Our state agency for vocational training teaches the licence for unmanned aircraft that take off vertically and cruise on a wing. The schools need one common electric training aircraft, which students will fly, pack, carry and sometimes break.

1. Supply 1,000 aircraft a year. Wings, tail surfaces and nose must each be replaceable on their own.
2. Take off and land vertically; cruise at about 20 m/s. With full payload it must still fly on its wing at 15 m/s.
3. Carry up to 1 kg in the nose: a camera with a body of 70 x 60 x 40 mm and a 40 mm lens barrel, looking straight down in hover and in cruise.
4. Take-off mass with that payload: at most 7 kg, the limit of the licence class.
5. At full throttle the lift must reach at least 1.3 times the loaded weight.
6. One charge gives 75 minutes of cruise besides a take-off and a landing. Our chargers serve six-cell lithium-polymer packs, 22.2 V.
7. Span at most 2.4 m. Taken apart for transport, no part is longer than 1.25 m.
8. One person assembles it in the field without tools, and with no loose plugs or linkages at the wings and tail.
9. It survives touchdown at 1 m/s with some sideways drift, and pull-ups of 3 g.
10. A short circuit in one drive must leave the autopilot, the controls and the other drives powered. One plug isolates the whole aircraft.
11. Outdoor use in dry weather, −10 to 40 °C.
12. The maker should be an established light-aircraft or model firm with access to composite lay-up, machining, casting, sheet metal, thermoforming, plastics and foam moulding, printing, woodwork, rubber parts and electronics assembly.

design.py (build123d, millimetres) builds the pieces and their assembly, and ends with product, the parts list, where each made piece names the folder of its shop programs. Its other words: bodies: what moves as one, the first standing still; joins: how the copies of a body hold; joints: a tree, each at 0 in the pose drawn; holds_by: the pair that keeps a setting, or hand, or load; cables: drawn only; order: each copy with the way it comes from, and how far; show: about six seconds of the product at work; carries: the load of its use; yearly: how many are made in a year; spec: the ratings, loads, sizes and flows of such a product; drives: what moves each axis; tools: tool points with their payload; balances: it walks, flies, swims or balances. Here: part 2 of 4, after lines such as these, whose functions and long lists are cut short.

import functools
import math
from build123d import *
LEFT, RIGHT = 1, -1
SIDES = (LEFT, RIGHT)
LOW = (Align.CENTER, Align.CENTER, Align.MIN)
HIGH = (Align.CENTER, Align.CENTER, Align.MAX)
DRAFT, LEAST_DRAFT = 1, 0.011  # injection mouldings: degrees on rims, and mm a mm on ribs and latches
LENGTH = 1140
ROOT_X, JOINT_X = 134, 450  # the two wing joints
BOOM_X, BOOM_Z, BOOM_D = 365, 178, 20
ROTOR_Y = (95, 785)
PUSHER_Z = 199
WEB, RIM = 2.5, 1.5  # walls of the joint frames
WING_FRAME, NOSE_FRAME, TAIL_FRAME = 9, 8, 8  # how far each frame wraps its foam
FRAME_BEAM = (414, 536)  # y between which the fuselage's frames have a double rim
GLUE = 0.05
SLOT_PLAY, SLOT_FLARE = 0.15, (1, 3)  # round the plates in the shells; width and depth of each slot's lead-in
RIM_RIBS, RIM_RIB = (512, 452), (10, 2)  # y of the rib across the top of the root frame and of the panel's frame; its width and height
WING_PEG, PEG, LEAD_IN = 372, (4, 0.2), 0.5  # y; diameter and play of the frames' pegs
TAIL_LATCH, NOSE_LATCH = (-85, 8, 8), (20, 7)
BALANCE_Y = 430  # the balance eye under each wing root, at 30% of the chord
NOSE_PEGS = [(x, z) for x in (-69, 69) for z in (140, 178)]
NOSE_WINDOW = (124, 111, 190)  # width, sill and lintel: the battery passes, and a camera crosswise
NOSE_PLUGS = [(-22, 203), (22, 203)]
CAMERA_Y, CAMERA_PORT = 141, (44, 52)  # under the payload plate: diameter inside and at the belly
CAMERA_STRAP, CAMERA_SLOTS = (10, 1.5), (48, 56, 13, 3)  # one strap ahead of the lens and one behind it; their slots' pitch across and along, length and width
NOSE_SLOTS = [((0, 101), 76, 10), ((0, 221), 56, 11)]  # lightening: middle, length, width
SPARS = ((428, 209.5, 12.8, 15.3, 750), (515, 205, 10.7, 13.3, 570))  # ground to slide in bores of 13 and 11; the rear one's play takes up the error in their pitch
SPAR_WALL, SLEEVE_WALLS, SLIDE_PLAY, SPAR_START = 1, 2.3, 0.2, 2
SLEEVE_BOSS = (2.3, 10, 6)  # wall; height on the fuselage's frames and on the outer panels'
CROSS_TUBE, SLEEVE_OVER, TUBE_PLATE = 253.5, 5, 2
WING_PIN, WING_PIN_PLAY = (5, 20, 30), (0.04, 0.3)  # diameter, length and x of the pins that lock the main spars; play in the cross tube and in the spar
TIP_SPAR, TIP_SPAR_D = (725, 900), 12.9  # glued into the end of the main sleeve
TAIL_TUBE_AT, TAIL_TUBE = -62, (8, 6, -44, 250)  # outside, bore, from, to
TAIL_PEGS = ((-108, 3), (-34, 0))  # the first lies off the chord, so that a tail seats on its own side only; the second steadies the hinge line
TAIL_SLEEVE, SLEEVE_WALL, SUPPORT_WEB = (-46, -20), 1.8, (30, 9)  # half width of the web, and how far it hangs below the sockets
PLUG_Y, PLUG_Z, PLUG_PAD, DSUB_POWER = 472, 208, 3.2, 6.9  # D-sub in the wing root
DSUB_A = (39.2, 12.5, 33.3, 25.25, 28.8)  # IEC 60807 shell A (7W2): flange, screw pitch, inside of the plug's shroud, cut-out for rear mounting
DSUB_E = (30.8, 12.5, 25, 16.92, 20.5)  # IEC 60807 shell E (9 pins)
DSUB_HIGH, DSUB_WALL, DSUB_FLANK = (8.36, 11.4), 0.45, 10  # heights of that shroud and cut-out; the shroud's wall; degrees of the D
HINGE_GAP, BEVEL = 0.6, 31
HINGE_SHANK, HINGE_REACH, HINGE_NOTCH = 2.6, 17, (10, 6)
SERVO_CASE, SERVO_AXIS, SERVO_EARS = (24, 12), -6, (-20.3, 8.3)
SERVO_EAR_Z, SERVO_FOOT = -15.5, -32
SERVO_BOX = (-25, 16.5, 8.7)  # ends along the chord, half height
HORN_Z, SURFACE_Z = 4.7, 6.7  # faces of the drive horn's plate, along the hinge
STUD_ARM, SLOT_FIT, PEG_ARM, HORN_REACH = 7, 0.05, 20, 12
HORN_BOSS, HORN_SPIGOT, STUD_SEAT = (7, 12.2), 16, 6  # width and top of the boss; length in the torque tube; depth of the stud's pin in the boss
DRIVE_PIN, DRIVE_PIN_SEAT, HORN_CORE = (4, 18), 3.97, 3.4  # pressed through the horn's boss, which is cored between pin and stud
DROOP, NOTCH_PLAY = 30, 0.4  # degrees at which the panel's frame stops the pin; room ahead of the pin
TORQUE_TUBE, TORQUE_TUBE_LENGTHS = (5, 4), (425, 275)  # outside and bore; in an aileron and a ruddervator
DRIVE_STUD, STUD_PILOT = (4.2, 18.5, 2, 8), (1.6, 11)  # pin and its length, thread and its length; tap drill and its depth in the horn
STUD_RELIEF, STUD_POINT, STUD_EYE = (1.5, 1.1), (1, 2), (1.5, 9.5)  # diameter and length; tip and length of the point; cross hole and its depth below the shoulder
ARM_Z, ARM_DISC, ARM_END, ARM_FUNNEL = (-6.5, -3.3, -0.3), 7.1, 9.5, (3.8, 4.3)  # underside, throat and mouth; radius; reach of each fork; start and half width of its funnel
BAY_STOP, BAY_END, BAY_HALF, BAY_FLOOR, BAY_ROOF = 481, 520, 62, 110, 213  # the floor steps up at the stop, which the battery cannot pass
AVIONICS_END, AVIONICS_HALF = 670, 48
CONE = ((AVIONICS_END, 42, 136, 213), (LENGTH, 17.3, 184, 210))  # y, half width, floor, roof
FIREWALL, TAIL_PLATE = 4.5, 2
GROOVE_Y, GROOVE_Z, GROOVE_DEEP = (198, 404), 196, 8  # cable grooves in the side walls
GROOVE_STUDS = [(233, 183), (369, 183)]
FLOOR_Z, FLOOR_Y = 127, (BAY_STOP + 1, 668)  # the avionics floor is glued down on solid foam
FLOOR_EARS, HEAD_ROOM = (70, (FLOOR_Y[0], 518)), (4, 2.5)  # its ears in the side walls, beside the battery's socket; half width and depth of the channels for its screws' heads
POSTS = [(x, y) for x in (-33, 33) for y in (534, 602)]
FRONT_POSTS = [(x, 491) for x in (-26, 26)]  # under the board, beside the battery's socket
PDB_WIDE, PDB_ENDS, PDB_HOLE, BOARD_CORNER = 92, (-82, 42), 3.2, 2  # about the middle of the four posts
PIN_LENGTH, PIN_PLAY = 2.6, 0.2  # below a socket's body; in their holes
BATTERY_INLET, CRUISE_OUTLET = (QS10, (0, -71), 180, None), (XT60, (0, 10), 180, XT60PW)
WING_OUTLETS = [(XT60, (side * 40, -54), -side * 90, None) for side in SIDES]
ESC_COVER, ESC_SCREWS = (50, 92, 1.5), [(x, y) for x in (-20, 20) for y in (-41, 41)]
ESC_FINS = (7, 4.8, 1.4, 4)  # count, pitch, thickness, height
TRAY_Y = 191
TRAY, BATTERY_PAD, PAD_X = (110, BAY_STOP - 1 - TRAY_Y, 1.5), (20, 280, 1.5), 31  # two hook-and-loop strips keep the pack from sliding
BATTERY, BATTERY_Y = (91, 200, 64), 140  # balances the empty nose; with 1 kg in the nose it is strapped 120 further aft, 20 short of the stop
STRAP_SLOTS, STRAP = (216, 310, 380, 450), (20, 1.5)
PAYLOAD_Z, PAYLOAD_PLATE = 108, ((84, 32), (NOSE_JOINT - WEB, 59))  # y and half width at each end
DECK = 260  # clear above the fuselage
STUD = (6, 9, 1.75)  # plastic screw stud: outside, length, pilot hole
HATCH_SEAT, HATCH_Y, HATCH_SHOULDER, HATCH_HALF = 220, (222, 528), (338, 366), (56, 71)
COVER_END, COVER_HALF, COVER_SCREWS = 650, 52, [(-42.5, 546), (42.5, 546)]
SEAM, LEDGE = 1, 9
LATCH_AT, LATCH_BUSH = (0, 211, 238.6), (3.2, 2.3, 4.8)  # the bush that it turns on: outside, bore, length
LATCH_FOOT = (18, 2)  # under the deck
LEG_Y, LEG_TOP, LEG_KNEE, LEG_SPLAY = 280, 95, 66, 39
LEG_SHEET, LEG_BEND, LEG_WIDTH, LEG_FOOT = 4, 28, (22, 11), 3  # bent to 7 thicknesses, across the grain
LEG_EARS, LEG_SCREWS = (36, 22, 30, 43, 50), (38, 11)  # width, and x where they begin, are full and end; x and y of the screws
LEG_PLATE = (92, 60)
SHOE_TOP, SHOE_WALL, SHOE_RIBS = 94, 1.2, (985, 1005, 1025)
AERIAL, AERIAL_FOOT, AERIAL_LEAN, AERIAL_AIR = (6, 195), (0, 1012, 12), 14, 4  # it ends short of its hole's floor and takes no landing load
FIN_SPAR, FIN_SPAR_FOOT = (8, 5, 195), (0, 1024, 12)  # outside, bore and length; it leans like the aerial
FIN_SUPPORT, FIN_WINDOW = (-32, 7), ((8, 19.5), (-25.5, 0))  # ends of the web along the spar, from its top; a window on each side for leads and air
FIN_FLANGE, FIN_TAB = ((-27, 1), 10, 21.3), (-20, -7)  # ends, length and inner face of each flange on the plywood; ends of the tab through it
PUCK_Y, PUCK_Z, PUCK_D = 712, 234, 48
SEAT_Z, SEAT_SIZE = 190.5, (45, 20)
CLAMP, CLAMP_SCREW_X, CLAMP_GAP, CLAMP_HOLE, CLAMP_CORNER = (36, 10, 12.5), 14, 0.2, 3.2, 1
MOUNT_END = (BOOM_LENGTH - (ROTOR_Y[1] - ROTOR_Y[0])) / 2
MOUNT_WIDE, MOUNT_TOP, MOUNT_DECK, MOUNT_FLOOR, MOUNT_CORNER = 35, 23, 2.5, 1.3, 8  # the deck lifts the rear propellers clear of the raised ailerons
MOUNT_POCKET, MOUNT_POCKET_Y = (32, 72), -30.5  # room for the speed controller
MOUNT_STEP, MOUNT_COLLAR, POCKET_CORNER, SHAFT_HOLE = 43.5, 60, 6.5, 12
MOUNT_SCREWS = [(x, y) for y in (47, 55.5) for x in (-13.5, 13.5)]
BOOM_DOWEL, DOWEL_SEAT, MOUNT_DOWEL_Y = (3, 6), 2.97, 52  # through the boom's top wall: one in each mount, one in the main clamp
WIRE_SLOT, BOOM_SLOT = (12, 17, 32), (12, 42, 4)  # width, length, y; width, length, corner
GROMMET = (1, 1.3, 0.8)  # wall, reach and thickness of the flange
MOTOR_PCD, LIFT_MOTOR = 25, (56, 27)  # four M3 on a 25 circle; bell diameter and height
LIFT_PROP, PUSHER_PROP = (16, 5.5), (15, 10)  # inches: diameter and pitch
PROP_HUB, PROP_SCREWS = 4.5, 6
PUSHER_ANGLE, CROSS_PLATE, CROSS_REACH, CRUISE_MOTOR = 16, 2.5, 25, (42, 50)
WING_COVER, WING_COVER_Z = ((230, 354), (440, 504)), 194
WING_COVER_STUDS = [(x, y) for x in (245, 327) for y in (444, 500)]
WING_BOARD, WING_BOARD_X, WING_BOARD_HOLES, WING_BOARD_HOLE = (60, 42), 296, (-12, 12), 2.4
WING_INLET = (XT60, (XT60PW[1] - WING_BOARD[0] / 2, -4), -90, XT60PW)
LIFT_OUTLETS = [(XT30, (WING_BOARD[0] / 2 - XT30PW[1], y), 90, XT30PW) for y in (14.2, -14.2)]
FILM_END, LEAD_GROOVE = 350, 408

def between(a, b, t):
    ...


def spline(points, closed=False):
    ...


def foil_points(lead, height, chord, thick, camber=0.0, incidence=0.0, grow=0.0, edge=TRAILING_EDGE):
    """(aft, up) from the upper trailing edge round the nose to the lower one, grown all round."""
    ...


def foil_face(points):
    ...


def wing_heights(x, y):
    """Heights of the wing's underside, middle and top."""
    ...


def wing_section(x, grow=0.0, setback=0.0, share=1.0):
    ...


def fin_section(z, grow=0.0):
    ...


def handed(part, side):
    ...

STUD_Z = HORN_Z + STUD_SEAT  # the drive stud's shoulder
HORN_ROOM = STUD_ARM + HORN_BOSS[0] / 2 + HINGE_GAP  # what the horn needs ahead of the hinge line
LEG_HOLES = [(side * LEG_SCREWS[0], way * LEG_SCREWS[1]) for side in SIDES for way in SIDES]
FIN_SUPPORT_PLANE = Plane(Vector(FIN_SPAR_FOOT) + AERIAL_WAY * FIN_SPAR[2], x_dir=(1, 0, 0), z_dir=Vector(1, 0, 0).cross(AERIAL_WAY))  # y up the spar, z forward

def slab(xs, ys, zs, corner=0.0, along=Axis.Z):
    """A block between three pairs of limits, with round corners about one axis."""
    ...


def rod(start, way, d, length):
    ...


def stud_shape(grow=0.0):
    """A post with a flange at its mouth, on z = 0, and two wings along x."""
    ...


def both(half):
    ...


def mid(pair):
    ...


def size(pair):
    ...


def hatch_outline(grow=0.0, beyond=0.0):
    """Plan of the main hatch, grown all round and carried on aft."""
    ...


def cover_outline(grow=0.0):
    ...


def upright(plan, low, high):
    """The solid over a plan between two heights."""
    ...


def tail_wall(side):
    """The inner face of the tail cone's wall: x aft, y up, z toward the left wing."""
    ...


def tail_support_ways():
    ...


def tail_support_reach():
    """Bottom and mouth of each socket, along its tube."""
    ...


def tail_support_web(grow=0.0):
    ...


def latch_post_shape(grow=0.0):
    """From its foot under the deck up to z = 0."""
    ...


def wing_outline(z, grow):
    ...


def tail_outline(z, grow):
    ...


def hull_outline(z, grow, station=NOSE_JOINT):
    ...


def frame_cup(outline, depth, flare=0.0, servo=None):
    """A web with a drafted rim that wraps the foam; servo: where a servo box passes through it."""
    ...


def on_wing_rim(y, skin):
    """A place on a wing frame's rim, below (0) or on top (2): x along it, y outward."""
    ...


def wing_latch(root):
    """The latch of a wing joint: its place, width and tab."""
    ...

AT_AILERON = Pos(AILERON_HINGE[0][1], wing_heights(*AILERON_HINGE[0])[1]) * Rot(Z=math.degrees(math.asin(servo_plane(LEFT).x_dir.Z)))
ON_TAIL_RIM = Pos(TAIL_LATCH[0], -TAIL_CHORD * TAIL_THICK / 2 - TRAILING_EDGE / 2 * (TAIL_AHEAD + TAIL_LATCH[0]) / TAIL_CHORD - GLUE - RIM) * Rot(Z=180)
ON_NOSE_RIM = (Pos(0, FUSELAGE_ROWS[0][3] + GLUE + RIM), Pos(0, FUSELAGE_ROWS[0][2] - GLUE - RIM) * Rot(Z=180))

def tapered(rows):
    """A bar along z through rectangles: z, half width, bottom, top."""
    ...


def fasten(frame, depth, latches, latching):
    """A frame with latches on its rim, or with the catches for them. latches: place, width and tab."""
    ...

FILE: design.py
def dee(wide, high, corner, zs):
    """The D of a D-sub, its wide side up."""
    flank = math.radians(DSUB_FLANK)
    top = wide / 2 - corner + corner / math.tan(math.pi / 4 - flank / 2)
    with BuildSketch() as outline:
        Polygon((top, high / 2), (-top, high / 2), (high * math.tan(flank) - top, -high / 2), (top - high * math.tan(flank), -high / 2), align=None)
        fillet(outline.vertices(), corner)
    return upright(outline.sketch, *zs)


def plug_pad(shell):
    """Pad and cut-outs for a D-sub, which is screwed from the joint face."""
    long, high, pitch, _, cut_out = shell
    with BuildPart() as cuts:
        add(dee(cut_out, DSUB_HIGH[1], 3.4, (0, PLUG_PAD)))
        for x in both(pitch / 2):
            add(rod((x, 0, 0), (0, 0, 1), 3.2, PLUG_PAD))
            add(Solid.make_cone(3.4, 1.6, 1.8, Plane((x, 0, 0))))
    return slab(both(long / 2 + 0.5), both(high / 2 + 1.2), (WEB - 0.5, PLUG_PAD), 1.5), cuts.part


def surface_cuts(rim_end):
    """What a panel's frame leaves out for its control surface. The web ends in a fork, which stops the drive pin while the panel is off."""
    radius = DRIVE_PIN[0] / 2
    fork = slab((-STUD_ARM - radius - NOTCH_PLAY, 20), both(STUD_ARM * math.sin(math.radians(DROOP)) + radius), (-1, WEB + 1), radius)
    return [slab((-rim_end, 80), both(25), (WEB, 20)), slab((-2 * HINGE_GAP, 80), both(25), both(20)), fork]


def servo_collar(depth, wall=0.0):
    """The window in a frame that a servo box passes through, or the collar round it."""
    front, back, half = SERVO_BOX
    return Pos(mid((front, back))) * tapered([(z, size((front, back)) / 2 + 0.6 + grow, -half - 0.25 - grow, half + 0.25 + grow)
                                              for z in ((0, depth) if wall else (-1, depth + 1)) for grow in [wall + max(z, 0) * 2 * LEAST_DRAFT]])


def peg(at, length=WEB - 0.2):
    """Stands out of a joint face and keeps the two frames in line."""
    return Solid.make_cone(PEG[0] / 2, PEG[0] / 2 - length / 14, length, Plane((*at, 0), z_dir=(0, 0, -1)))


def web_hole(at, d):
    """Through a frame's web, with a lead-in at the joint face."""
    return [rod((*at, 0), (0, 0, 1), d, WEB), Solid.make_cone(d / 2 + LEAD_IN, d / 2, LEAD_IN, Plane((*at, 0)))]


def wing_web_holes(root):
    with BuildSketch() as holes:
        for y, long, high in [(399, 22, 14)] + ([(548, 26, 7)] if root else [(455, 22, 16), (486, 22, 14)]):  # lightening
            with Locations((y, wing_heights(0, y)[1])):
                SlotOverall(long, high)
    return holes.sketch


def rim_rib(y):
    """A low round rib across the top of a wing frame's rim."""
    wide, high = RIM_RIB
    with BuildPart() as rib:
        for z, share in ((0, 0.8), (WING_FRAME, 1)):
            with BuildSketch(Plane(on_wing_rim(y, 2) * Pos(Z=z))):
                Ellipse(share * wide / 2, share * high)
                split(bisect_by=Plane.XZ.offset(0.8), keep=Keep.BOTTOM)
        loft(ruled=True)
    return rib.part


def frame_beam():
    """Doubles a fuselage frame's rim on the inside and ties it to the bosses: it takes the twist of a boom from one cross tube to the other."""
    def inside(z):
        ys, rim = [between(FRAME_BEAM[0] - 3, FRAME_BEAM[1] + 3, k / 6) for k in range(7)], RIM - z * LEAST_DRAFT
        floor, roof = (spline([(y, wing_heights(0, y)[skin] + rise, z) for y in ys]) for skin, rise in ((0, rim), (2, -rim)))
        return Face(Wire([floor, Edge.make_line(floor @ 1, roof @ 1), roof, Edge.make_line(roof @ 0, floor @ 0)]))

    def block(y, half):
        return Pos(y) * tapered([(z, half - z * LEAST_DRAFT, 180, 240) for z in (WEB - 0.5, WING_FRAME)])

    with BuildPart() as beam:
        add(block(mid(FRAME_BEAM), size(FRAME_BEAM) / 2))
        loft([inside(z) for z in (0, WING_FRAME + 1)], ruled=True, mode=Mode.SUBTRACT)
        add([block(spar[0], 1.1) for spar in SPARS])
        extrude(wing_outline(0, RIM / 2), WING_FRAME + 1, dir=(0, 0, 1), mode=Mode.INTERSECT)
    return beam.part


@functools.cache
def wing_frame(root, inboard):
    """One of the four frames of a wing: at the root or the outer joint, inboard or outboard of it."""
    slides = root == inboard  # the spars slide through the fuselage's and the panel's frames, and are glued into the other two
    with BuildPart() as frame:
        add(frame_cup(wing_outline, WING_FRAME, servo=AT_AILERON if inboard and not root else None))
        if root and inboard:
            add(frame_beam())
        if slides:
            wall, high = SLEEVE_BOSS[0], SLEEVE_BOSS[1 if root else 2] + 0.5
            for y, z, _, sleeve, _ in SPARS:  # bosses centre the cross tubes and the sleeves on the web's holes
                add(Solid.make_cone(sleeve / 2 + wall, sleeve / 2 + wall - 0.25, high, Plane((y, z, WEB - 0.5))))
                add(Solid.make_cone(sleeve / 2 + GLUE, sleeve / 2 + GLUE + 0.2, high, Plane((y, z, WEB))), mode=Mode.SUBTRACT)
        if root and inboard:
            with BuildSketch(Plane.XY.offset(WING_FRAME)):  # balance eye
                with Locations((BALANCE_Y, wing_heights(0, BALANCE_Y)[0] - 5)):
                    Circle(5)
                    Rectangle(10, 5, align=(Align.CENTER, Align.MIN))
                    Circle(2, mode=Mode.SUBTRACT)
                with Locations((BALANCE_Y, wing_heights(0, BALANCE_Y)[0] - 0.9)):
                    Rectangle(12, 5, align=(Align.CENTER, Align.MIN), mode=Mode.SUBTRACT)
            extrude(amount=-WEB)
        if root:
            pad, cuts = plug_pad(DSUB_A)
            add(Pos(PLUG_Y, PLUG_Z) * pad)
            add(Pos(PLUG_Y, PLUG_Z) * cuts, mode=Mode.SUBTRACT)
        elif not inboard:
            for cut in surface_cuts(2 * HINGE_GAP):
                add(AT_AILERON * cut, mode=Mode.SUBTRACT)
        extrude(wing_web_holes(root), WEB, mode=Mode.SUBTRACT)
        for y, z, d, sleeve, _ in SPARS:
            add(web_hole((y, z), sleeve - SLEEVE_WALLS + SLIDE_PLAY if slides else d + 2 * GLUE), mode=Mode.SUBTRACT)
        at = (WING_PEG, wing_heights(0, WING_PEG)[1])
        if inboard:
            add(web_hole(at, sum(PEG)), mode=Mode.SUBTRACT)
        else:
            add([peg(at), rim_rib(RIM_RIBS[not root])])
    return fasten(frame.part, WING_FRAME, [wing_latch(root)], inboard)


def facing(frame, way):
    """A frame whose rim points along +z, or its mirror."""
    return frame if way > 0 else frame.mirror(Plane.XY)


def make_left_fuselage_frame():
    return facing(wing_frame(True, True), -LEFT)


def make_right_fuselage_frame():
    return facing(wing_frame(True, True), -RIGHT)


def make_left_root_frame():
    return facing(wing_frame(True, False), LEFT)


def make_right_root_frame():
    return facing(wing_frame(True, False), RIGHT)


def make_left_section_frame():
    return facing(wing_frame(False, True), -LEFT)


def make_right_section_frame():
    return facing(wing_frame(False, True), -RIGHT)


def make_left_panel_frame():
    return facing(wing_frame(False, False), LEFT)


def make_right_panel_frame():
    return facing(wing_frame(False, False), RIGHT)


@functools.cache
def tail_frame(inboard):
    """The frame on the fuselage's tail root, or the one on the panel, with its latch on the underside."""
    with BuildPart() as frame:
        add(frame_cup(tail_outline, TAIL_FRAME, servo=Pos() if inboard else None))
        if inboard:
            for at in TAIL_PEGS:
                add(web_hole(at, sum(PEG)), mode=Mode.SUBTRACT)
        else:
            for cut in surface_cuts(HORN_ROOM):
                add(cut, mode=Mode.SUBTRACT)
            add([peg(at) for at in TAIL_PEGS])
        add(web_hole((TAIL_TUBE_AT, 0), TAIL_TUBE[0] + (SLIDE_PLAY if inboard else 2 * GLUE)), mode=Mode.SUBTRACT)
    return fasten(frame.part, TAIL_FRAME, [(ON_TAIL_RIM, *TAIL_LATCH[1:])], inboard)


def make_left_tail_socket():
    return facing(tail_frame(True), -1)


def make_right_tail_socket():
    return make_left_tail_socket().mirror(Plane.XZ)


def make_left_tail_frame():
    return tail_frame(False)


def make_right_tail_frame():
    return tail_frame(False).mirror(Plane.XZ)


def nose_joint_frame(on_nose):
    width, sill, lintel = NOSE_WINDOW
    with BuildPart() as frame:
        add(frame_cup(hull_outline, NOSE_FRAME, 0 if on_nose else 0.6))
        add(slab(both(width / 2), (sill, lintel), both(WEB), 4), mode=Mode.SUBTRACT)
        with BuildSketch():
            for at, long, wide in NOSE_SLOTS:
                with Locations(at):
                    SlotOverall(long, wide)
        extrude(amount=WEB, mode=Mode.SUBTRACT)
        for at in NOSE_PEGS:
            if on_nose:
                add(peg(at, 6))
            else:
                add(web_hole(at, sum(PEG)), mode=Mode.SUBTRACT)
        pad, cuts = plug_pad(DSUB_E)
        for at in NOSE_PLUGS:
            add(Pos(*at) * pad)
            add(Pos(*at) * cuts, mode=Mode.SUBTRACT)
    return fasten(frame.part, NOSE_FRAME, [(place, *NOSE_LATCH) for place in ON_NOSE_RIM], on_nose)


def make_nose_frame():
    return nose_joint_frame(True)


def make_bulkhead_frame():
    return nose_joint_frame(False)


# ---------------------------------------------------------------- small mouldings

def drafted(xs, half, zs, corner):
    """A block that narrows by the draft from its first z to its second."""
    less = abs(size(zs)) * LEAST_DRAFT
    with BuildPart() as block:
        for z, inset in zip(zs, (0, less)):
            with BuildSketch(Plane.XY.offset(z)):
                with Locations((mid(xs), 0)):
                    RectangleRounded(size(xs) - 2 * inset, 2 * (half - inset), corner)
        loft(ruled=True)
    return block.part


def make_servo_box():
    """Holds a servo on its surface's hinge line and encloses the arm. Inside."""
    front, back, half = SERVO_BOX
    case = (SERVO_AXIS - SERVO_CASE[0] / 2, SERVO_AXIS + SERVO_CASE[0] / 2)
    with BuildPart() as box:
        add(drafted((front, back), half, (0, SERVO_EAR_Z - 1.5), 2))
        add(drafted((case[0] - 1.9, case[1] + 1.9), SERVO_CASE[1] / 2 + 1.9, (SERVO_EAR_Z - 1, SERVO_FOOT - 2), 2))
        for x in SERVO_EARS:  # screw bosses
            add(Solid.make_cone(2.5, 2.35, 8, Plane((x, 0, SERVO_EAR_Z - 1), z_dir=(0, 0, -1))))
        add(drafted((front + 1.3, back - 1.3), half - 1.3, (0, SERVO_EAR_Z), 0.8), mode=Mode.SUBTRACT)
        add(drafted((case[0] - 0.4, case[1] + 0.4), SERVO_CASE[1] / 2 + 0.4, (SERVO_EAR_Z, SERVO_FOOT - 0.5), 0.5), mode=Mode.SUBTRACT)
        with Locations(*[(x, 0, SERVO_EAR_Z) for x in SERVO_EARS]):
            Hole(STUD[2] / 2, 7)
        add(slab((-17, -7), both(3), (SERVO_FOOT - 3, SERVO_FOOT), 1), mode=Mode.SUBTRACT)  # the lead's plug passes
    return box.part


def make_drive_horn(drilled=True):
    """Root plate of a control surface. Its boss takes the drive pin ahead of the hinge line and the drive stud behind it, and runs on as a spigot into the torque tube."""
    wide, top = HORN_BOSS
    with BuildPart() as horn:
        for z in (HORN_Z, top):
            with BuildSketch(Plane.XY.offset(z)):
                SlotCenterToCenter(2 * STUD_ARM, wide - 2 * (z - HORN_Z) * LEAST_DRAFT)
        loft(ruled=True)
        with BuildSketch(Plane.XY.offset(HORN_Z)):
            Polygon((3.5, -3), (6, -4.5), (28, -2.5), (28, 2.5), (6, 4.5), (3.5, 3), align=None)
        extrude(amount=SURFACE_Z - HORN_Z)
        spigot = TORQUE_TUBE[1] / 2 - GLUE / 2
        add(Solid.make_cone(spigot, spigot - HORN_SPIGOT * LEAST_DRAFT, HORN_SPIGOT, Plane((STUD_ARM, 0, top))))
        add(Solid.make_cone(1.5, 1.5 - HORN_REACH * LEAST_DRAFT, HORN_REACH, Plane((PEG_ARM, 0, SURFACE_Z))))
        add(rod((STUD_ARM, 0, HORN_Z), (0, 0, 1), DRIVE_STUD[0] + 0.05, STUD_SEAT), mode=Mode.SUBTRACT)  # the stud's pin bears here, so that its thread takes no bending
        add(rod((0, 0, HORN_Z), (0, 0, 1), HORN_CORE, top), mode=Mode.SUBTRACT)
        add(rod((-STUD_ARM, 0, HORN_Z), (0, 0, 1), DRIVE_PIN_SEAT if drilled else DRIVE_PIN[0] - 0.3, top), mode=Mode.SUBTRACT)
        if drilled:
            add(rod((STUD_ARM, 0, STUD_Z), (0, 0, 1), DRIVE_STUD[2], DRIVE_STUD[3] + 1), mode=Mode.SUBTRACT)  # M2
            add(rod((STUD_ARM, 0, STUD_Z), (0, 0, 1), *STUD_PILOT), mode=Mode.SUBTRACT)
    return horn.part


def make_servo_arm():
    """A disc with two funnelled forks, for the stud and the pin. The stud's point finds its funnel from either droop stop."""
    (under, throat, mouth), (start, half) = ARM_Z, ARM_FUNNEL
    shoulder = Vector(0, ARM_DISC).rotate(Axis.Z, -DROOP)
    tip = shoulder.Y - (ARM_END - shoulder.X) * math.tan(math.radians(DROOP))
    with BuildPart() as arm:
        with BuildSketch(Plane.XY.offset(under)):
            Circle(ARM_DISC)
            Polygon((shoulder.X, -shoulder.Y), (ARM_END, -tip), (ARM_END, tip), (shoulder.X, shoulder.Y), align=None)
            mirror(about=Plane.YZ)
        extrude(amount=mouth - under)
        add(slab(both(start), both(ARM_DISC + 1), (throat, 0)), mode=Mode.SUBTRACT)
        for way, slot in ((1, DRIVE_STUD[0] + SLOT_FIT), (-1, DRIVE_PIN[0] + SLOT_FIT)):
            with BuildSketch(Plane.YZ.offset(way * (start - 1))):
                Polygon((-slot / 2, throat), (slot / 2, throat), (half, mouth), (-half, mouth), align=None)
            extrude(amount=way * ARM_END, mode=Mode.SUBTRACT)
            with BuildSketch(Plane.XY.offset(under)), Locations((way * (STUD_ARM + 2.7), 0)):
                SlotCenterToCenter(6, slot)
            extrude(amount=-under, mode=Mode.SUBTRACT)
        add(rod((0, 0, throat), (0, 0, 1), 6, -2.5 - throat))  # seat of the screw
        extrude(serrations(), 2.5, mode=Mode.SUBTRACT)  # the servo's 25-tooth spline
        Hole(1.1)
    return arm.part


def make_stud():
    """Glued into the foam to take a tapping screw; its flange and wings keep it from turning."""
    with BuildPart() as stud:
        add(stud_shape())
        Hole(STUD[2] / 2)
    return stud.part


def make_latch_post():
    """Runs through the deck to a foot below it, and takes the latch's screw.."""
    with BuildPart() as post:
        add(latch_post_shape())
        with Locations((0, 0, BAY_ROOF - LATCH_AT[2])):
            Cylinder(LATCH_FOOT[0] / 2, LATCH_FOOT[1], align=HIGH)
        Hole(STUD[2] / 2, 5.2)
        add(Solid.make_cone(1.4, 1.4 + 22 * LEAST_DRAFT, 22, Plane((0, 0, -7), z_dir=(0, 0, -1))), mode=Mode.SUBTRACT)  # cored from below
    return post.part


def make_hatch_latch():
    with BuildPart() as lever:
        with BuildSketch(Plane.XY.offset(1.8)):
            with Locations((0, 12)):
                SlotOverall(36, 8, rotation=90)
            SlotOverall(24, 8)  # wings for finger and thumb
        extrude(amount=2.2)
        Cylinder(3.5, 1.8, align=LOW)
        Hole(LATCH_BUSH[0] / 2 + 0.1)
    return lever.part


def seat_profile(spar, grow=0.0, below=0.0):
    """A boom seat's cheek, from its foot on y = 0."""
    high, half, top = spar[1] - SEAT_Z, SEAT_SIZE[1] / 2 + grow, spar[2] / 2 + 2.4 + grow
    with BuildSketch() as cheek:
        Polygon((-half, -below), (half, -below), (top - 0.02, high), (0.02 - top, high), align=None)
        with Locations((0, high)):
            Circle(top)
    return cheek.sketch


def boom_seat(spar, bored=True):
    """Bonded round a spar."""
    half, high = SEAT_SIZE[0] / 2, 32
    with BuildPart() as seat:
        with BuildSketch(Plane.XZ):
            Polygon((-half, 0), (half, 0), (half - 0.35, high), (half - 2.85, high), (half - 3.4, 3), (3.4 - half, 3), (2.85 - half, high), (0.35 - half, high), align=None)
        extrude(amount=SEAT_SIZE[1], both=True)
        extrude(Plane.YZ * seat_profile(spar), half + 1, both=True, mode=Mode.INTERSECT)
        with Locations((0, 0, 2)):
            Box(2 * half - 4, 2, 3.8, align=LOW)  # rib
            with Locations(*[(x, 0) for x in both(CLAMP_SCREW_X)]):
                Cylinder(4, 3.9, align=LOW)
        for x in both(CLAMP_SCREW_X):
            add(rod((x, 0, 0), (0, 0, 1), 4, 7), mode=Mode.SUBTRACT)
        if bored:
            add(rod((-half, 0, spar[1] - SEAT_Z), (1, 0, 0), spar[2] + 2 * GLUE, 2 * half), mode=Mode.SUBTRACT)
    return seat.part


def make_main_boom_seat():
    return boom_seat(SPARS[0])


def make_rear_boom_seat():
    return boom_seat(SPARS[1])


def socket_windows(start, way, length, bore):
    """Three windows on alternate sides of a socket, through which the mould's halves form its bore."""
    windows, half, third = [], bore / 2, length / 3
    for k, side in enumerate((1, -1, 1)):
        outline = Face(Wire.make_polygon([(0, -half, 0), (0, half, 0), (0, half + 0.15, side * 8), (0, -half - 0.15, side * 8)]))
        windows.append(Plane(start + way * (k * third), x_dir=way, z_dir=(0, 0, 1)) * Solid.extrude(outline, (third + 3 * (k == 2), 0, 0)))
    return windows


def make_tail_support():
    """Two sockets for the tail tubes on one web, which is glued into a slot in each shell."""
    near, far = tail_support_reach()
    with BuildPart() as support:
        add(tail_support_web())
        for way in tail_support_ways():
            add(rod(way * near, way, TAIL_TUBE[0] + 2 * SLEEVE_WALL, far - near))
            add(rod(way * near, way, TAIL_TUBE[0] + SLIDE_PLAY, 2 * (far - near)), mode=Mode.SUBTRACT)
        for way in tail_support_ways():
            add(socket_windows(way * near, way, far - near, TAIL_TUBE[0] + SLIDE_PLAY), mode=Mode.SUBTRACT)
    return support.part


def between_tail_walls(inset):
    """The tail cone's width, less an inset on each side, in the fin support's axes."""
    with BuildSketch() as plan:
        Polygon(*[(half - inset, y) for y, half, _, _ in CONE], *[(inset - half, y) for y, half, _, _ in CONE[::-1]], align=None)
    return FIN_SUPPORT_PLANE.location.inverse() * upright(plan.sketch, 0, DECK)


def make_fin_support():
    """A former across the tail cone, with a socket for the fin's spar. Its tabs pass through both tail reinforcements, and its flanges are glued to them.."""
    ((low, high), long, inner), (xs, ys) = FIN_FLANGE, FIN_WINDOW
    wide, down, deep, bore = CONE[0][1], Vector(0, -1, 0), -FIN_SUPPORT[0], FIN_SPAR[0] + 2 * GLUE
    with BuildPart() as support:
        add(tapered([(-z, wide, low + z * LEAST_DRAFT, high - z * LEAST_DRAFT) for z in (0, long)]))
        add(tapered([(-z, inner + z * LEAST_DRAFT, low - 1, high + 1) for z in (0, long)]), mode=Mode.SUBTRACT)
        add(slab(both(wide), FIN_SUPPORT, both(WEB / 2)))
        add(between_tail_walls(TAIL_PLATE + GLUE), mode=Mode.INTERSECT)
        add(slab(both(wide), FIN_TAB, both(WEB / 2)).intersect(between_tail_walls(SLOT_PLAY)).solid())
        add([slab([side * x for x in xs], ys, both(WEB), 2) for side in SIDES], mode=Mode.SUBTRACT)
        add(rod((0, 0, 0), down, FIN_SPAR[0] + 2 * SLEEVE_WALL, deep))
        add(rod((0, 0, 0), down, bore, 2 * deep), mode=Mode.SUBTRACT)
        add(socket_windows(Vector(), down, deep, bore), mode=Mode.SUBTRACT)
    return support.part


def make_cruise_motor_mount():
    """The firewall on the end of the tail cone, on z = 0 about the motor's axis."""
    with BuildPart() as firewall:
        extrude(hull_outline(0, 0.3, LENGTH).moved(Pos(0, -PUSHER_Z)), FIREWALL, dir=(0, 0, 1))
        with BuildSketch():
            RectangleRounded(2 * CONE[1][1] + 0.6, 33, 9)
            with PolarLocations(CROSS_REACH, 4, 45):
                Circle(2)  # for M3 inserts
        extrude(amount=FIREWALL, mode=Mode.SUBTRACT)
    return firewall.part


def make_fin_shoe():
    """The hard foot on the fin."""
    with BuildPart() as shoe:
        loft([fin_section(z, SHOE_WALL + GLUE) for z in (0, SHOE_TOP)], ruled=True)
        proud = Solid.make_loft([fin_section(z, SHOE_WALL + 0.7).outer_wire() for z in (4, SHOE_TOP)], ruled=True)
        for y in SHOE_RIBS:  # ribs down each side
            add(proud.intersect(tapered([(z, 20, y - half, y + half) for z, half in ((0, 0.4), (SHOE_TOP + 1, 1.4))])).solid())
        loft([fin_section(z, GLUE) for z in (SHOE_WALL, SHOE_TOP + 2)], ruled=True, mode=Mode.SUBTRACT)
    return shoe.part


# ---------------------------------------------------------------- flat plates, each on z = 0

def plate(outline, thick):
    with BuildPart() as flat:
        extrude(outline, thick, dir=(0, 0, 1))
    return flat.part


def tube_plate_outline():
    (main_y, main_z, *_), (rear_y, rear_z, *_) = SPARS
    with BuildSketch() as outline:
        Polygon((main_y - 20, 128), (main_y + 16, 128), (main_y + 16, 164), (main_y + 36, 180), (rear_y + 11, 188), (rear_y + 11, HATCH_SEAT), (main_y - 20, HATCH_SEAT), align=None)
        fillet(outline.vertices().filter_by(lambda v: v.Y < HATCH_SEAT - 1), 3)
        for y, z, _, sleeve, _ in SPARS:
            with Locations((y, z)):
                Circle(sleeve / 2 + GLUE, mode=Mode.SUBTRACT)
        with Locations((PLUG_Y, PLUG_Z - 1.5)):
            RectangleRounded(42, 15, 3, mode=Mode.SUBTRACT)
        with Locations((main_y - 2, 163)), GridLocations(0, 21, 1, 3):
            RectangleRounded(24, 15, 3, mode=Mode.SUBTRACT)
    return outline.sketch


def make_tube_reinforcement():
    return plate(tube_plate_outline(), TUBE_PLATE)

def tail_plate_outline():
    with BuildSketch() as outline:
        Polygon((800, 158), (LENGTH - FIREWALL - 0.3, 187), (LENGTH - FIREWALL - 0.3, 193), (LENGTH - 0.5, 193), (LENGTH - 0.5, 205),
                (1116, 205), (1112, 191), (1008, 191), (998, 205), (800, 205), align=None)
        for y, long, high in ((826, 36, 30), (872, 36, 26), (918, 36, 22), (955, 18, 18)):
            with Locations((y, 197 - high / 2)):
                RectangleRounded(long, high, 5, mode=Mode.SUBTRACT)
        tab = tail_wall(LEFT).to_local_coords(FIN_SUPPORT_PLANE.from_local_coords((FIN_FLANGE[2] + WEB + TAIL_PLATE / 2, mid(FIN_TAB), 0)))
        with Locations((tab.X, tab.Y)):  # for the fin support
            Rectangle(WEB + 3 * SLOT_PLAY, size(FIN_TAB) + SLOT_PLAY, rotation=AERIAL_LEAN, mode=Mode.SUBTRACT)
    return outline.sketch


def make_tail_reinforcement():
    return plate(tail_plate_outline(), TAIL_PLATE)


def nose_plate_outline():
    with BuildSketch() as outline:
        Polygon(*[(half, y) for y, half in PAYLOAD_PLATE], *[(-half, y) for y, half in PAYLOAD_PLATE[::-1]], align=None)
        with Locations((0, CAMERA_Y)):
            Circle(CAMERA_PORT[0] / 2, mode=Mode.SUBTRACT)  # a camera's lens barrel stands in it
            with GridLocations(*CAMERA_SLOTS[:2], 2, 2):
                SlotOverall(*CAMERA_SLOTS[2:], rotation=90, mode=Mode.SUBTRACT)  # for its straps
    return outline.sketch


def make_nose_reinforcement():
    return plate(nose_plate_outline(), 3)


def make_cable_cover():
    with BuildSketch() as outline:
        with Locations((mid(GROOVE_Y), GROOVE_Z - 4)):
            RectangleRounded(size(GROOVE_Y) - 58, 28, 3)
        with Locations((mid(GROOVE_Y), GROOVE_Z)), GridLocations(27, 0, 5, 1):
            RectangleRounded(20, 9, 2, mode=Mode.SUBTRACT)
        with Locations(*GROOVE_STUDS):
            Circle(1.5, mode=Mode.SUBTRACT)
    return plate(outline.sketch, 1.5)


def make_battery_tray():
    with BuildPart() as tray:
        with BuildSketch():
            RectangleRounded(*TRAY[:2], 6)
            for long, wide, angle, at in tray_slots():
                with Locations(at):
                    SlotOverall(long, wide, rotation=angle, mode=Mode.SUBTRACT)
        extrude(amount=TRAY[2])
    return tray.part


def tray_slots():
    """Length, width, direction and middle: strap slots, then lightening slots."""
    centre = TRAY_Y + TRAY[1] / 2
    return ([(STRAP[0] + 6, 4, 90, (x, y - centre)) for x in both(BATTERY[0] / 2 + 1) for y in STRAP_SLOTS]
            + [(36, 21, 0, (0, y)) for y in range(-126, 127, 28)])


def make_hatch_rim():
    with BuildSketch() as outline:
        add(hatch_outline())
        add(hatch_outline(-LEDGE, 2 * LEDGE), mode=Mode.SUBTRACT)
    return plate(outline.sketch, 1)


def make_hatch_tongue():
    with BuildSketch() as outline:
        with Locations((0, HATCH_Y[1] - 8)):
            RectangleRounded(36, 34, 4)
    return plate(outline.sketch, 1.5)


def make_fixing_plate():
    with BuildSketch() as outline:
        add(cover_outline())
        with Locations((0, HATCH_Y[1])):
            Rectangle(75, 80, mode=Mode.SUBTRACT)  # open forward: a driver reaches every post of the avionics stack
        with Locations((0, 596)):
            RectangleRounded(84, 80, 6, mode=Mode.SUBTRACT)
        with Locations(*COVER_SCREWS):
            Circle(2, mode=Mode.SUBTRACT)
    return plate(outline.sketch, 3)


def make_cover_plate():
    with BuildSketch() as outline:
        add(cover_outline())
        with Locations((0, COVER_END)):
            RectangleRounded(40, 12, 3)  # tongue
        with Locations((0, HATCH_Y[1])):
            RectangleRounded(44, 26, 3, mode=Mode.SUBTRACT)
        with Locations((0, 596)):
            RectangleRounded(76, 76, 10, mode=Mode.SUBTRACT)
        with Locations(*COVER_SCREWS):
            Circle(1.7, mode=Mode.SUBTRACT)
    return plate(outline.sketch, 2)


def stack_plate(spans, windows, thick, posts=POSTS):
    """A level of the avionics stack."""
    with BuildSketch() as outline:
        for half, ends in spans:
            with Locations((0, mid(ends))):
                RectangleRounded(2 * half, size(ends), 4)
        with Locations(*posts):
            Circle(1.7, mode=Mode.SUBTRACT)
        for y, wide, long in windows:
            with Locations((0, y)):
                RectangleRounded(wide, long, 5, mode=Mode.SUBTRACT)
    return plate(outline.sketch, thick)


def make_avionics_floor():
    return stack_plate([(AVIONICS_HALF + 3, FLOOR_Y), FLOOR_EARS], [(568, 76, 52), (642, 30, 30)], 3, POSTS + FRONT_POSTS)


def make_autopilot_plate():
    return stack_plate([(39, (527, 664))], [(572, 26, 50)], 3)


def make_radio_plate():
    return stack_plate([(39, (527, 609))], [(544, 50, 24)], 2)


def make_leg_plate():
    with BuildSketch() as outline:
        RectangleRounded(*LEG_PLATE, 2)
        with Locations(*LEG_HOLES):
            Circle(2, mode=Mode.SUBTRACT)
    return plate(outline.sketch, 3)


def make_belly_plate():
    with BuildSketch() as outline:
        RectangleRounded(ESC_COVER[0] + 10, ESC_COVER[1] + 10, 3)
        RectangleRounded(38, 70, 3, mode=Mode.SUBTRACT)
        with Locations(*ESC_SCREWS):
            Circle(2, mode=Mode.SUBTRACT)
    return plate(outline.sketch, 3)


def make_wing_cover():
    xs, ys = WING_COVER
    with BuildSketch() as outline:
        RectangleRounded(size(xs), size(ys), 3)
        with Locations(*[(x - mid(xs), y - mid(ys)) for x, y in WING_COVER_STUDS]):
            Circle(1.5, mode=Mode.SUBTRACT)
    return plate(outline.sketch, 1.5)


def make_antenna_plate():
    with BuildSketch() as outline:
        Circle(PUCK_D / 2)
        with Locations((0, -PUCK_D / 2)):
            RectangleRounded(14, 8, 2, mode=Mode.SUBTRACT)
    return plate(outline.sketch, 2)


# ---------------------------------------------------------------- metal pieces

def make_cross_plate():
    with BuildSketch() as outline:
        Circle(17)
        for angle in (45, -45):
            SlotOverall(2 * CROSS_REACH + 10, 10, rotation=angle)
        Circle(5, mode=Mode.SUBTRACT)
        for reach in (MOTOR_PCD / 2, CROSS_REACH):
            with PolarLocations(reach, 4, 45):
                Circle(1.7, mode=Mode.SUBTRACT)
    return plate(outline.sketch, CROSS_PLATE)


LEG_TURN = 90 - LEG_SPLAY
LEG_FLAT = LEG_KNEE - (LEG_BEND + LEG_SHEET) * math.tan(math.radians(LEG_TURN / 2))  # where the bend begins
LEG_RUN = (LEG_TOP - LEG_BEND - LEG_SHEET + LEG_BEND * math.cos(math.radians(LEG_TURN))) / math.sin(math.radians(LEG_TURN))  # straight, down to the floor
FOOT_X = round(LEG_FLAT + LEG_BEND * math.sin(math.radians(LEG_TURN)) + LEG_RUN * math.cos(math.radians(LEG_TURN)))


def leg_middle():
    """x and half width along the flat middle of the legs, from the centre to the bend."""
    (ears, *stations), strip = LEG_EARS, LEG_WIDTH[0]
    return [(x, wide / 2) for x, wide in zip((0, *stations, LEG_FLAT), (strip, strip, ears, ears, strip, strip))]


def make_leg():
    """Both legs as one spring bow about y = 0, which carries their bending across the belly."""
    centre = (LEG_FLAT, 0, LEG_TOP - LEG_SHEET - LEG_BEND)
    wide, foot = LEG_WIDTH
    with BuildPart() as leg:
        with BuildSketch(Plane.XY.offset(LEG_TOP - LEG_SHEET)):
            Polygon(*[(x, -half) for x, half in leg_middle()], *leg_middle()[::-1], align=None)
        extrude(amount=LEG_SHEET)
        revolve(leg.faces().sort_by(Axis.X)[-1], Axis(centre, (0, 1, 0)), LEG_TURN)
        with BuildSketch(Plane(Pos(centre) * Rot(Y=LEG_TURN)).offset(LEG_BEND)) as blade:
            Polygon((0, -wide / 2), (LEG_RUN, -foot / 2), (LEG_RUN, foot / 2), (0, wide / 2), align=None)
            fillet(blade.vertices().group_by(Axis.X)[-1], LEG_FOOT)
        extrude(amount=LEG_SHEET)
        mirror(about=Plane.YZ)
        with Locations(*[(x, y, LEG_TOP) for x, y in LEG_HOLES]):
            Hole(1.7)
    return leg.part


def esc_cover_section():
    """(x, z) round the finned profile; its flat back lies on z = 0."""
    count, pitch, thick, high = ESC_FINS
    half, back = ESC_COVER[0] / 2, -ESC_COVER[2]
    fins = [((k - (count - 1) / 2) * pitch + dx * thick / 2, back - dz * high) for k in range(count) for dx, dz in ((-1, 0), (-1, 1), (1, 1), (1, 0))]
    return [(-half, back), *fins, (half, back), (half, 0), (-half, 0)]


def make_esc_cover():
    with BuildPart() as cover:
        with BuildSketch(Plane.XZ):
            Polygon(*esc_cover_section(), align=None)
        extrude(amount=ESC_COVER[1] / 2, both=True)
        with Locations(*ESC_SCREWS):
            Hole(1.7)
    return cover.part


def make_boom_clamp():
    """Half a clamp, above the boom's axis."""
    wide, long, high = CLAMP
    with BuildPart() as clamp:
        with BuildSketch(Plane.XZ) as profile:
            with Locations((0, mid((CLAMP_GAP, high)))):
                Rectangle(wide, high - CLAMP_GAP)
            fillet(profile.vertices(), CLAMP_CORNER)
            Circle(BOOM_D / 2, mode=Mode.SUBTRACT)
        extrude(amount=long / 2, both=True)
        with Locations(*[(x, 0, high) for x in both(CLAMP_SCREW_X)]):
            Hole(CLAMP_HOLE / 2)  # close, so that its rim backs the insert in the seat
        Hole(DOWEL_SEAT / 2)
    return clamp.part


def mount_outline():
    with BuildSketch() as outline:
        with Locations((0, mid((-MOUNT_END, MOUNT_COLLAR)))):
            Rectangle(MOUNT_WIDE, MOUNT_END + MOUNT_COLLAR)
        fillet(outline.vertices().group_by(Axis.Y)[0], MOUNT_CORNER)
        fillet(outline.vertices().group_by(Axis.Y)[-1], 3)
    return outline.sketch


def mount_pocket(low, high):
    return slab(both(MOUNT_POCKET[0] / 2), (MOUNT_POCKET_Y, MOUNT_POCKET_Y + MOUNT_POCKET[1]), (low, high), POCKET_CORNER)


def make_motor_mount():
    """Upper half of a lift motor mount, about the motor's axis at the boom's height; +y points to the wing."""
    with BuildPart() as mount:
        add(upright(mount_outline(), CLAMP_GAP, MOUNT_TOP))
        add(slab(both(MOUNT_WIDE), (MOUNT_STEP, MOUNT_COLLAR + 1), (CLAMP[2], MOUNT_TOP + 1)), mode=Mode.SUBTRACT)  # the collar is lower
        add(mount_pocket(0, MOUNT_TOP - MOUNT_DECK), mode=Mode.SUBTRACT)
        add(rod((0, 30, 0), (0, 1, 0), BOOM_D, MOUNT_COLLAR), mode=Mode.SUBTRACT)
        with BuildSketch(Plane.XY.offset(MOUNT_TOP)):
            Circle(SHAFT_HOLE / 2)  # under the shaft's end
            with PolarLocations(MOTOR_PCD / 2, 4, 45):
                Circle(1.7)
            with Locations((0, WIRE_SLOT[2])):
                SlotOverall(WIRE_SLOT[1], WIRE_SLOT[0], rotation=90)
        extrude(amount=-MOUNT_DECK, mode=Mode.SUBTRACT)
        with Locations(*[(x, y, MOUNT_TOP) for x, y in MOUNT_SCREWS]):
            Hole(1.5)  # M3
        with Locations((0, MOUNT_DOWEL_Y, MOUNT_TOP)):
            Hole(DOWEL_SEAT / 2)  # its dowel sets the motor upright and in its place on the boom
    return mount.part


def make_mount_tray():
    """Lower half: holds the speed controller, and squeezes the boom against the upper half."""
    with BuildPart() as tray:
        add(upright(mount_outline(), -CLAMP[2], -CLAMP_GAP))
        add(mount_pocket(MOUNT_FLOOR - CLAMP[2], 1), mode=Mode.SUBTRACT)
        add(rod((0, 30, 0), (0, 1, 0), BOOM_D, MOUNT_COLLAR), mode=Mode.SUBTRACT)
        with Locations(*[(x, y, 1) for x, y in MOUNT_SCREWS]):
            Hole(1.7)
    return tray.part


def make_drive_stud():
    """Rides in the slot of the servo's arm."""
    pin, pin_length, thread, thread_length = DRIVE_STUD
    with BuildPart() as stud:
        Cylinder(pin / 2, pin_length - STUD_POINT[1], align=HIGH)
        with Locations((0, 0, -pin_length)):
            Cone(STUD_POINT[0] / 2, pin / 2, STUD_POINT[1], align=LOW)
        Cylinder(STUD_RELIEF[0] / 2, STUD_RELIEF[1], align=LOW)
        with Locations((0, 0, STUD_RELIEF[1])):
            Cylinder(thread / 2, thread_length - STUD_RELIEF[1], align=LOW)
        chamfer(stud.edges().filter_by(GeomType.CIRCLE).sort_by(Axis.Z)[-1], 0.25)
        add(rod((-pin, 0, -STUD_EYE[1]), (1, 0, 0), STUD_EYE[0], 2 * pin), mode=Mode.SUBTRACT)  # a bar tightens it
    return stud.part


# ---------------------------------------------------------------- circuit boards, bare

def poles(socket):
    """Plus and minus pin of a power socket on its board."""
    kind, at, turn, lying = socket
    plus = lying[3] if lying else 1
    return [tuple(Vector(at) + Vector(way * kind[5] / 2, 0).rotate(Axis.Z, turn))[:2] for way in (plus, -plus)]


def board(xs, ys, hole, holes, sockets):
    with BuildSketch() as bare:
        with Locations((mid(xs), mid(ys))):
            RectangleRounded(size(xs), size(ys), BOARD_CORNER)
        with Locations(*holes):
            Circle(hole / 2, mode=Mode.SUBTRACT)
        for socket in sockets:
            kind, at, turn, lying = socket
            with Locations(*poles(socket)):
                Circle(((lying[0] if lying else kind[6]) + PIN_PLAY) / 2, mode=Mode.SUBTRACT)
            if lying:  # holes or slots for its retaining legs
                pitch, ahead, thick, wide = lying[4]
                with Locations(*[Pos(*at) * Rot(Z=turn) * Pos(x, -ahead) for x in both(pitch / 2)]):
                    if wide > thick:
                        SlotOverall(wide + PIN_PLAY, thick + PIN_PLAY, rotation=90, mode=Mode.SUBTRACT)
                    else:
                        Circle((thick + PIN_PLAY) / 2, mode=Mode.SUBTRACT)
    return plate(bare.sketch, 1.6)


PDB_Y = mid([y for _, y in POSTS[:2]])
PDB_HOLES = [(x, y - PDB_Y) for x, y in POSTS + FRONT_POSTS]


def make_distribution_board():
    return board(both(PDB_WIDE / 2), PDB_ENDS, PDB_HOLE, PDB_HOLES, [BATTERY_INLET, *WING_OUTLETS, CRUISE_OUTLET])


def make_wing_board():
    return board(*[both(side / 2) for side in WING_BOARD], WING_BOARD_HOLE, [(0, y) for y in WING_BOARD_HOLES], [WING_INLET, *LIFT_OUTLETS])


# ---------------------------------------------------------------- bought: carbon tubes and film

def tube(outside, bore, length, lead_in=0.0):
    with BuildPart() as stock:
        with BuildSketch():
            Circle(outside / 2)
            Circle(bore / 2, mode=Mode.SUBTRACT)
        extrude(amount=length)
        if lead_in:
            chamfer(stock.edges().filter_by(GeomType.CIRCLE).group_by(SortBy.RADIUS)[-1], lead_in)
    return stock.part


def spar_tubes(spar):
    """The spar, the cross tube that it slides into, and the outer panel's sleeve."""
    _, _, d, sleeve, reach = spar
    return (tube(d, d - 2 * SPAR_WALL, min(reach, TIP_SPAR[0] - SLEEVE_OVER) - SPAR_START, LEAD_IN), tube(sleeve, sleeve - SLEEVE_WALLS, CROSS_TUBE, LEAD_IN),
            tube(sleeve, sleeve - SLEEVE_WALLS, reach + SLEEVE_OVER - JOINT_X - WEB, LEAD_IN))


def pinned(stock, place, sides, play):
    """A main tube with holes for the wing pins, level through its sides."""
    y, z = SPARS[0][:2]
    with BuildPart() as drilled:
        add(stock)
        add([place.inverse() * rod((side * WING_PIN[2], y - 20, z), (0, 1, 0), WING_PIN[0] + play, 40) for side in sides], mode=Mode.SUBTRACT)
    return drilled.part


def make_tip_spar():
    return tube(TIP_SPAR_D, TIP_SPAR_D - 2 * SPAR_WALL, size(TIP_SPAR), LEAD_IN)


def torque_tube(length, stations):
    """In the servo's axes. It takes the drive along a control surface, and the hinge points pass through it."""
    with BuildPart() as drilled:
        add(Pos(STUD_ARM, 0, HORN_BOSS[1]) * tube(*TORQUE_TUBE, length))
        add([rod((0, 0, z), (1, 0, 0), HINGE_SHANK + 2 * GLUE, HINGE_REACH) for z in stations], mode=Mode.SUBTRACT)
    return drilled.part


def make_tail_tube():
    return tube(*TAIL_TUBE[:2], size(TAIL_TUBE[2:]), LEAD_IN)


BOOM_ENDS = (ROTOR_Y[0] + MOUNT_POCKET_Y + MOUNT_POCKET[1] + 0.5, ROTOR_Y[1] - MOUNT_POCKET_Y - MOUNT_POCKET[1] - 0.5)


def make_boom():
    with BuildPart() as boom:
        with BuildSketch(Plane.XZ.offset(-BOOM_ENDS[1])):
            Circle(BOOM_D / 2)
            Circle(BOOM_D / 2 - 1, mode=Mode.SUBTRACT)
        extrude(amount=size(BOOM_ENDS))
        with BuildSketch(), Locations((0, PLUG_Y)):
            RectangleRounded(*BOOM_SLOT)  # the leads go in here
            with Locations(*[(0, y - PLUG_Y) for y in (ROTOR_Y[0] + MOUNT_DOWEL_Y, SPARS[0][0], ROTOR_Y[1] - MOUNT_DOWEL_Y)]):
                Circle((BOOM_DOWEL[0] + 0.05) / 2)  # drilled in one line for the dowels
        extrude(amount=BOOM_D, mode=Mode.SUBTRACT)
    return boom.part


def make_boom_grommet():
    """Lines the boom's slot, its flange bent round the tube."""
    (wide, long, corner), (wall, reach, thick) = BOOM_SLOT, GROMMET
    with BuildPart() as grommet:
        for grow, inner in ((-GLUE, BOOM_D - 2), (reach, BOOM_D + 2 * GLUE)):
            sleeve = Plane.XZ.offset(-long) * tube(BOOM_D + 2 * thick, inner, 2 * long)
            add(sleeve.intersect(slab(both(wide / 2 + grow), both(long / 2 + grow), (0, BOOM_D), corner + grow)).solid())
        add(slab(both(wide / 2 - wall), both(long / 2 - wall), (0, BOOM_D), corner - wall), mode=Mode.SUBTRACT)
    return grommet.part


def make_mount_grommet():
    """Lines the slot for a motor's leads, its flange on z = 0."""
    (wide, long, _), (wall, reach, thick) = WIRE_SLOT, GROMMET
    with BuildPart() as grommet:
        for grow, high, mode in ((-GLUE, -MOUNT_DECK - 0.5, Mode.ADD), (reach, thick, Mode.ADD), (-wall, 5, Mode.SUBTRACT)):
            with BuildSketch():
                SlotOverall(long + 2 * grow, wide + 2 * grow, rotation=90)
            extrude(amount=high, both=mode == Mode.SUBTRACT, mode=mode)
    return grommet.part


def wing_film(side):
    """Reinforcing film round the inner wing, which stiffens it in torsion."""
    start = ROOT_X + WING_FRAME + 0.3
    with BuildPart() as film:
        extrude(wing_section(start, 0.3), FILM_END - start, dir=(1, 0, 0))
        extrude(wing_section(start - 1, 0.03), FILM_END, dir=(1, 0, 0), mode=Mode.SUBTRACT)
        add(slab((WING_COVER[0][0] - 1, FILM_END + 1), (SPARS[0][0] - 12, SPARS[1][0] + 12), (180, 200)), mode=Mode.SUBTRACT)
    return handed(film.part, side)


# ---------------------------------------------------------------- bought: drives

MOTOR_FOOT = 4  # most that a screw may enter a motor's base


def make_lift_motor_base():
    with BuildPart() as base:
        with BuildSketch():
            Circle(24.5)
            with PolarLocations(24.5, 4):
                Circle(8.3, mode=Mode.SUBTRACT)
            with PolarLocations(MOTOR_PCD / 2, 4, 45):
                Circle(1.5, mode=Mode.SUBTRACT)
        extrude(amount=MOTOR_FOOT)
        Cylinder(9, LIFT_MOTOR[1] - 7, align=LOW)  # bearing tube
        Hole(4.1)
    return base.part


def make_lift_motor_windings():
    with BuildPart() as stator:
        with BuildSketch(Plane.XY.offset(MOTOR_FOOT + 2)):
            Circle(25)
            Circle(9, mode=Mode.SUBTRACT)
            with PolarLocations(21, 12):
                Rectangle(15, 2, mode=Mode.SUBTRACT)
        extrude(amount=14)
    return stator.part


def make_lift_motor_bell():
    d, high = LIFT_MOTOR
    with BuildPart() as bell:
        with BuildSketch(Plane.XZ):
            Polygon((0, 0.5), (4, 0.5), (4, high - 6), (25.3, high - 6), (25.3, MOTOR_FOOT + 0.5), (d / 2, MOTOR_FOOT + 0.5), (d / 2, high - 5.5), (d / 2 - 2, high - 3.5),
                    (10, high - 3), (10, high), (2, high), (2, high + 4), (0, high + 4), align=None)
        revolve()
        with BuildSketch(Plane.XY.offset(high)), PolarLocations(17.5, 6, 30):
            RectangleRounded(11, 11, 3)  # air windows between the spokes
        extrude(amount=-7, mode=Mode.SUBTRACT)
        with Locations(*[(x, 0, high) for x in both(PROP_SCREWS)]):
            Hole(1.5, 5)
    return bell.part


def make_cruise_motor_base():
    d, high = CRUISE_MOTOR
    with BuildPart() as base:
        Cylinder(d / 2, 6, align=LOW)
        Cylinder(17.5, high - 11, align=LOW)  # stator
        Hole(2.55)
        with PolarLocations(MOTOR_PCD / 2, 4, 45):
            Cylinder(1.5, 5, align=LOW, mode=Mode.SUBTRACT)
    return base.part


def make_cruise_motor_bell():
    d, high = CRUISE_MOTOR
    with BuildPart() as bell:
        with BuildSketch(Plane.XZ):
            Polygon((0, 0.5), (2.5, 0.5), (2.5, high - 10.5), (17.8, high - 10.5), (17.8, 6.5), (d / 2, 6.5), (d / 2, high - 10), (d / 2 - 4, high - 6),
                    (11, high - 5), (11, high), (3, high), (3, high + 21), (0, high + 21), align=None)
        revolve()
        with BuildSketch(Plane.XY.offset(high)), PolarLocations(14.5, 6):
            Circle(2.8)
        extrude(amount=-11, mode=Mode.SUBTRACT)
    return bell.part


def propeller(hand, inches, hub, holes, rows):
    """Two blades along y. hand: +1 turns anticlockwise about +z. rows: share of the radius, chord, thickness, share of the full twist."""
    sections, (diameter, pitch) = [], (25.4 * inch for inch in inches)
    for share, chord, thick, twist in rows:
        reach = share * diameter / 2
        angle = twist * math.degrees(math.atan(pitch / (2 * math.pi * reach)))
        points = foil_points(-0.42 * chord, 0, chord, thick / chord, 0.03, edge=0.5)[::2]
        section = foil_face([(hand * a, reach, b) for a, b in points]).rotate(Axis.Y, hand * angle)
        sections.append(section.moved(Pos(Z=hub[1] / 2 - 0.4)))
    with BuildPart() as screw:
        loft(sections)
        add(screw.part.rotate(Axis.Z, 180))
        Cylinder(hub[0] / 2, hub[1], align=LOW)
        for x, d in holes:
            add(rod((x, 0, -1), (0, 0, 1), d, 20), mode=Mode.SUBTRACT)
    return screw.part


LIFT_BLADE = [(0.04, 14, 3, 0), (0.1, 16, 3, 0.2), (0.2, 27, 3, 0.75), (0.32, 34, 3, 1), (0.5, 31, 2.6, 1), (0.7, 25, 2.1, 1), (0.88, 18, 1.6, 1), (0.97, 13, 1.2, 1), (1, 7, 0.9, 1)]
PUSHER_BLADE = [(0.04, 15, 6, 0), (0.1, 16, 5.5, 0.35), (0.2, 23, 4.5, 0.8), (0.35, 30, 3.6, 1), (0.5, 30, 3, 1), (0.7, 24, 2.3, 1), (0.88, 16, 1.6, 1), (0.97, 11, 1.2, 1), (1, 6, 0.9, 1)]
PUSHER_HUB = 10


def lift_propeller(hand):
    return propeller(hand, LIFT_PROP, (24, PROP_HUB), [(0, 4.05), (-PROP_SCREWS, 3.2), (PROP_SCREWS, 3.2)], LIFT_BLADE)


def make_pusher_propeller():
    """Its thrust points to -z, toward the motor."""
    return propeller(1, PUSHER_PROP, (24, PUSHER_HUB), [(0, 6.05)], PUSHER_BLADE).mirror(Plane.XY.offset(PUSHER_HUB / 2))


def make_propeller_plate():
    with BuildPart() as washer:
        Cylinder(10, 2, align=LOW)
        with Locations(*[(x, 0) for x in both(PROP_SCREWS)]):
            Hole(1.6)
    return washer.part


def make_servo_case():
    long, wide = SERVO_CASE
    with BuildPart() as case:
        add(slab((SERVO_AXIS - long / 2, SERVO_AXIS + long / 2), both(wide / 2), (SERVO_FOOT, -9.5), 0.8))
        add(slab((SERVO_EARS[0] - 2.2, SERVO_EARS[1] + 2.2), both(wide / 2), (SERVO_EAR_Z, SERVO_EAR_Z + 2), 0.8))
        add(rod((0, 0, -9.5), (0, 0, 1), 11, 2.5))
        add(rod((0, 0, -11), (0, 0, 1), 4.9, 5), mode=Mode.SUBTRACT)
        add(rod((0, 0, -12.05), (0, 0, 1), 9.4, 2.1), mode=Mode.SUBTRACT)  # room for the output gear
        with Locations(*[(x, 0) for x in SERVO_EARS]):
            Hole(1.15)
    return case.part


def serrations():
    """The 25 teeth of a servo's output spline."""
    with BuildSketch(Plane.XY.offset(-6.5)) as teeth:
        Polygon(*[tuple(Vector(2.4 - 0.25 * (k % 2), 0).rotate(Axis.Z, 7.2 * k))[:2] for k in range(50)], align=None)
    return teeth.sketch


def make_servo_output():
    with BuildPart() as spline_shaft:
        add(rod((0, 0, -11), (0, 0, 1), 4.85, 4.5))
        add(rod((0, 0, -12), (0, 0, 1), 9, 2))  # output gear
        extrude(serrations(), 2.5)
        with Locations((0, 0, -4)):
            Hole(1, 4)
    return spline_shaft.part


def make_hinge_fork():
    with BuildPart() as fork:
        Cylinder(2, 4.4)
        add(slab((-4.5, 0), both(1.5), both(2.2)))
        add(slab((-2.3, 3), both(3), both(0.85)), mode=Mode.SUBTRACT)
        Cylinder(0.6, 4.4)
        add(rod((-4, 0, 0), (-1, 0, 0), HINGE_SHANK, HINGE_REACH - 4))
    return fork.part


def make_hinge_eye():
    with BuildPart() as eye:
        Cylinder(2, 1.6)
        add(slab((0, 3), both(1), both(0.8)))
        add(rod((2.4, 0, 0), (1, 0, 0), HINGE_SHANK, HINGE_REACH - 2.4))
        Hole(0.64)
    return eye.part



DSUB_BACK = PLUG_PAD + 12
LIFT_ESC, CRUISE_ESC, AUTOPILOT, RADIO = (26, 53, 10), (34, 66, 16), (56, 84, 27), (28, 40, 10)
REGULATOR, RECEIVER, RADAR, AIRSPEED = (20, 36, 10), (20, 36, 8), (40, 40, 14), (20, 20, 10)
SENSOR_PORT, HOSE_TEE = (2.4, 5, 5), (5, 9, 8)  # diameter, length and y of the airspeed sensor's two nipples; the tee's stem, its height and each arm
PITOT, HOSE = (6, 40), 3  # diameter and length behind its collar, then a nipple like the static ports'; the silicone hose, of 2 bore, is stretched over each nipple
SERVO_PLUG, SERVO_PLUG_OUT = (2.5, 14, 7.6), 8  # three pins at 2.54; how far it stands out of its socket
TAIL_PORT, RECEIVER_PORT = (4, 13), (12, 5)  # in the autopilot's rear face
SERVO_PORTS = [(side * TAIL_PORT[0], TAIL_PORT[1]) for side in SIDES] + [RECEIVER_PORT]


def dsub(shell, male):
    """Behind a frame's web, in the frame's own axes; without its contacts."""
    long, high, pitch, mouth, _ = shell

    def shroud(grow, zs=(PLUG_PAD - 6, PLUG_PAD)):
        return dee(mouth + 2 * grow, DSUB_HIGH[0] + 2 * grow, 2.6 + grow, zs)

    with BuildPart() as plug:
        add(slab(both(long / 2), both(high / 2), (PLUG_PAD, PLUG_PAD + 0.8), 1))
        add(shroud(1.1, (PLUG_PAD, DSUB_BACK)))
        add(shroud(DSUB_WALL if male else -0.25))
        if male:
            add(shroud(0), mode=Mode.SUBTRACT)
        with Locations(*[(x, 0, PLUG_PAD) for x in both(pitch / 2)]):
            Cylinder(2.5, 4.8, align=LOW)
            Hole(1.5)
    return plug.part


def module(sizes, corner=2):
    """A cased unit, standing on z = 0."""
    with BuildPart() as case:
        with BuildSketch():
            RectangleRounded(*sizes[:2], corner)
        extrude(amount=sizes[2])
        chamfer(case.edges().group_by(Axis.Z)[-1], 0.6)
    return case.part


def make_servo_plug(less=0.0):
    """Its lead leaves at the origin, along +y; two bevels key it."""
    wide, long, high = SERVO_PLUG
    with BuildPart() as plug:
        Box(wide - less, long, high - less, align=(Align.CENTER, Align.MAX, Align.CENTER))
        chamfer(plug.edges().filter_by(Axis.Y).group_by(Axis.X)[-1], 0.6)
    return plug.part
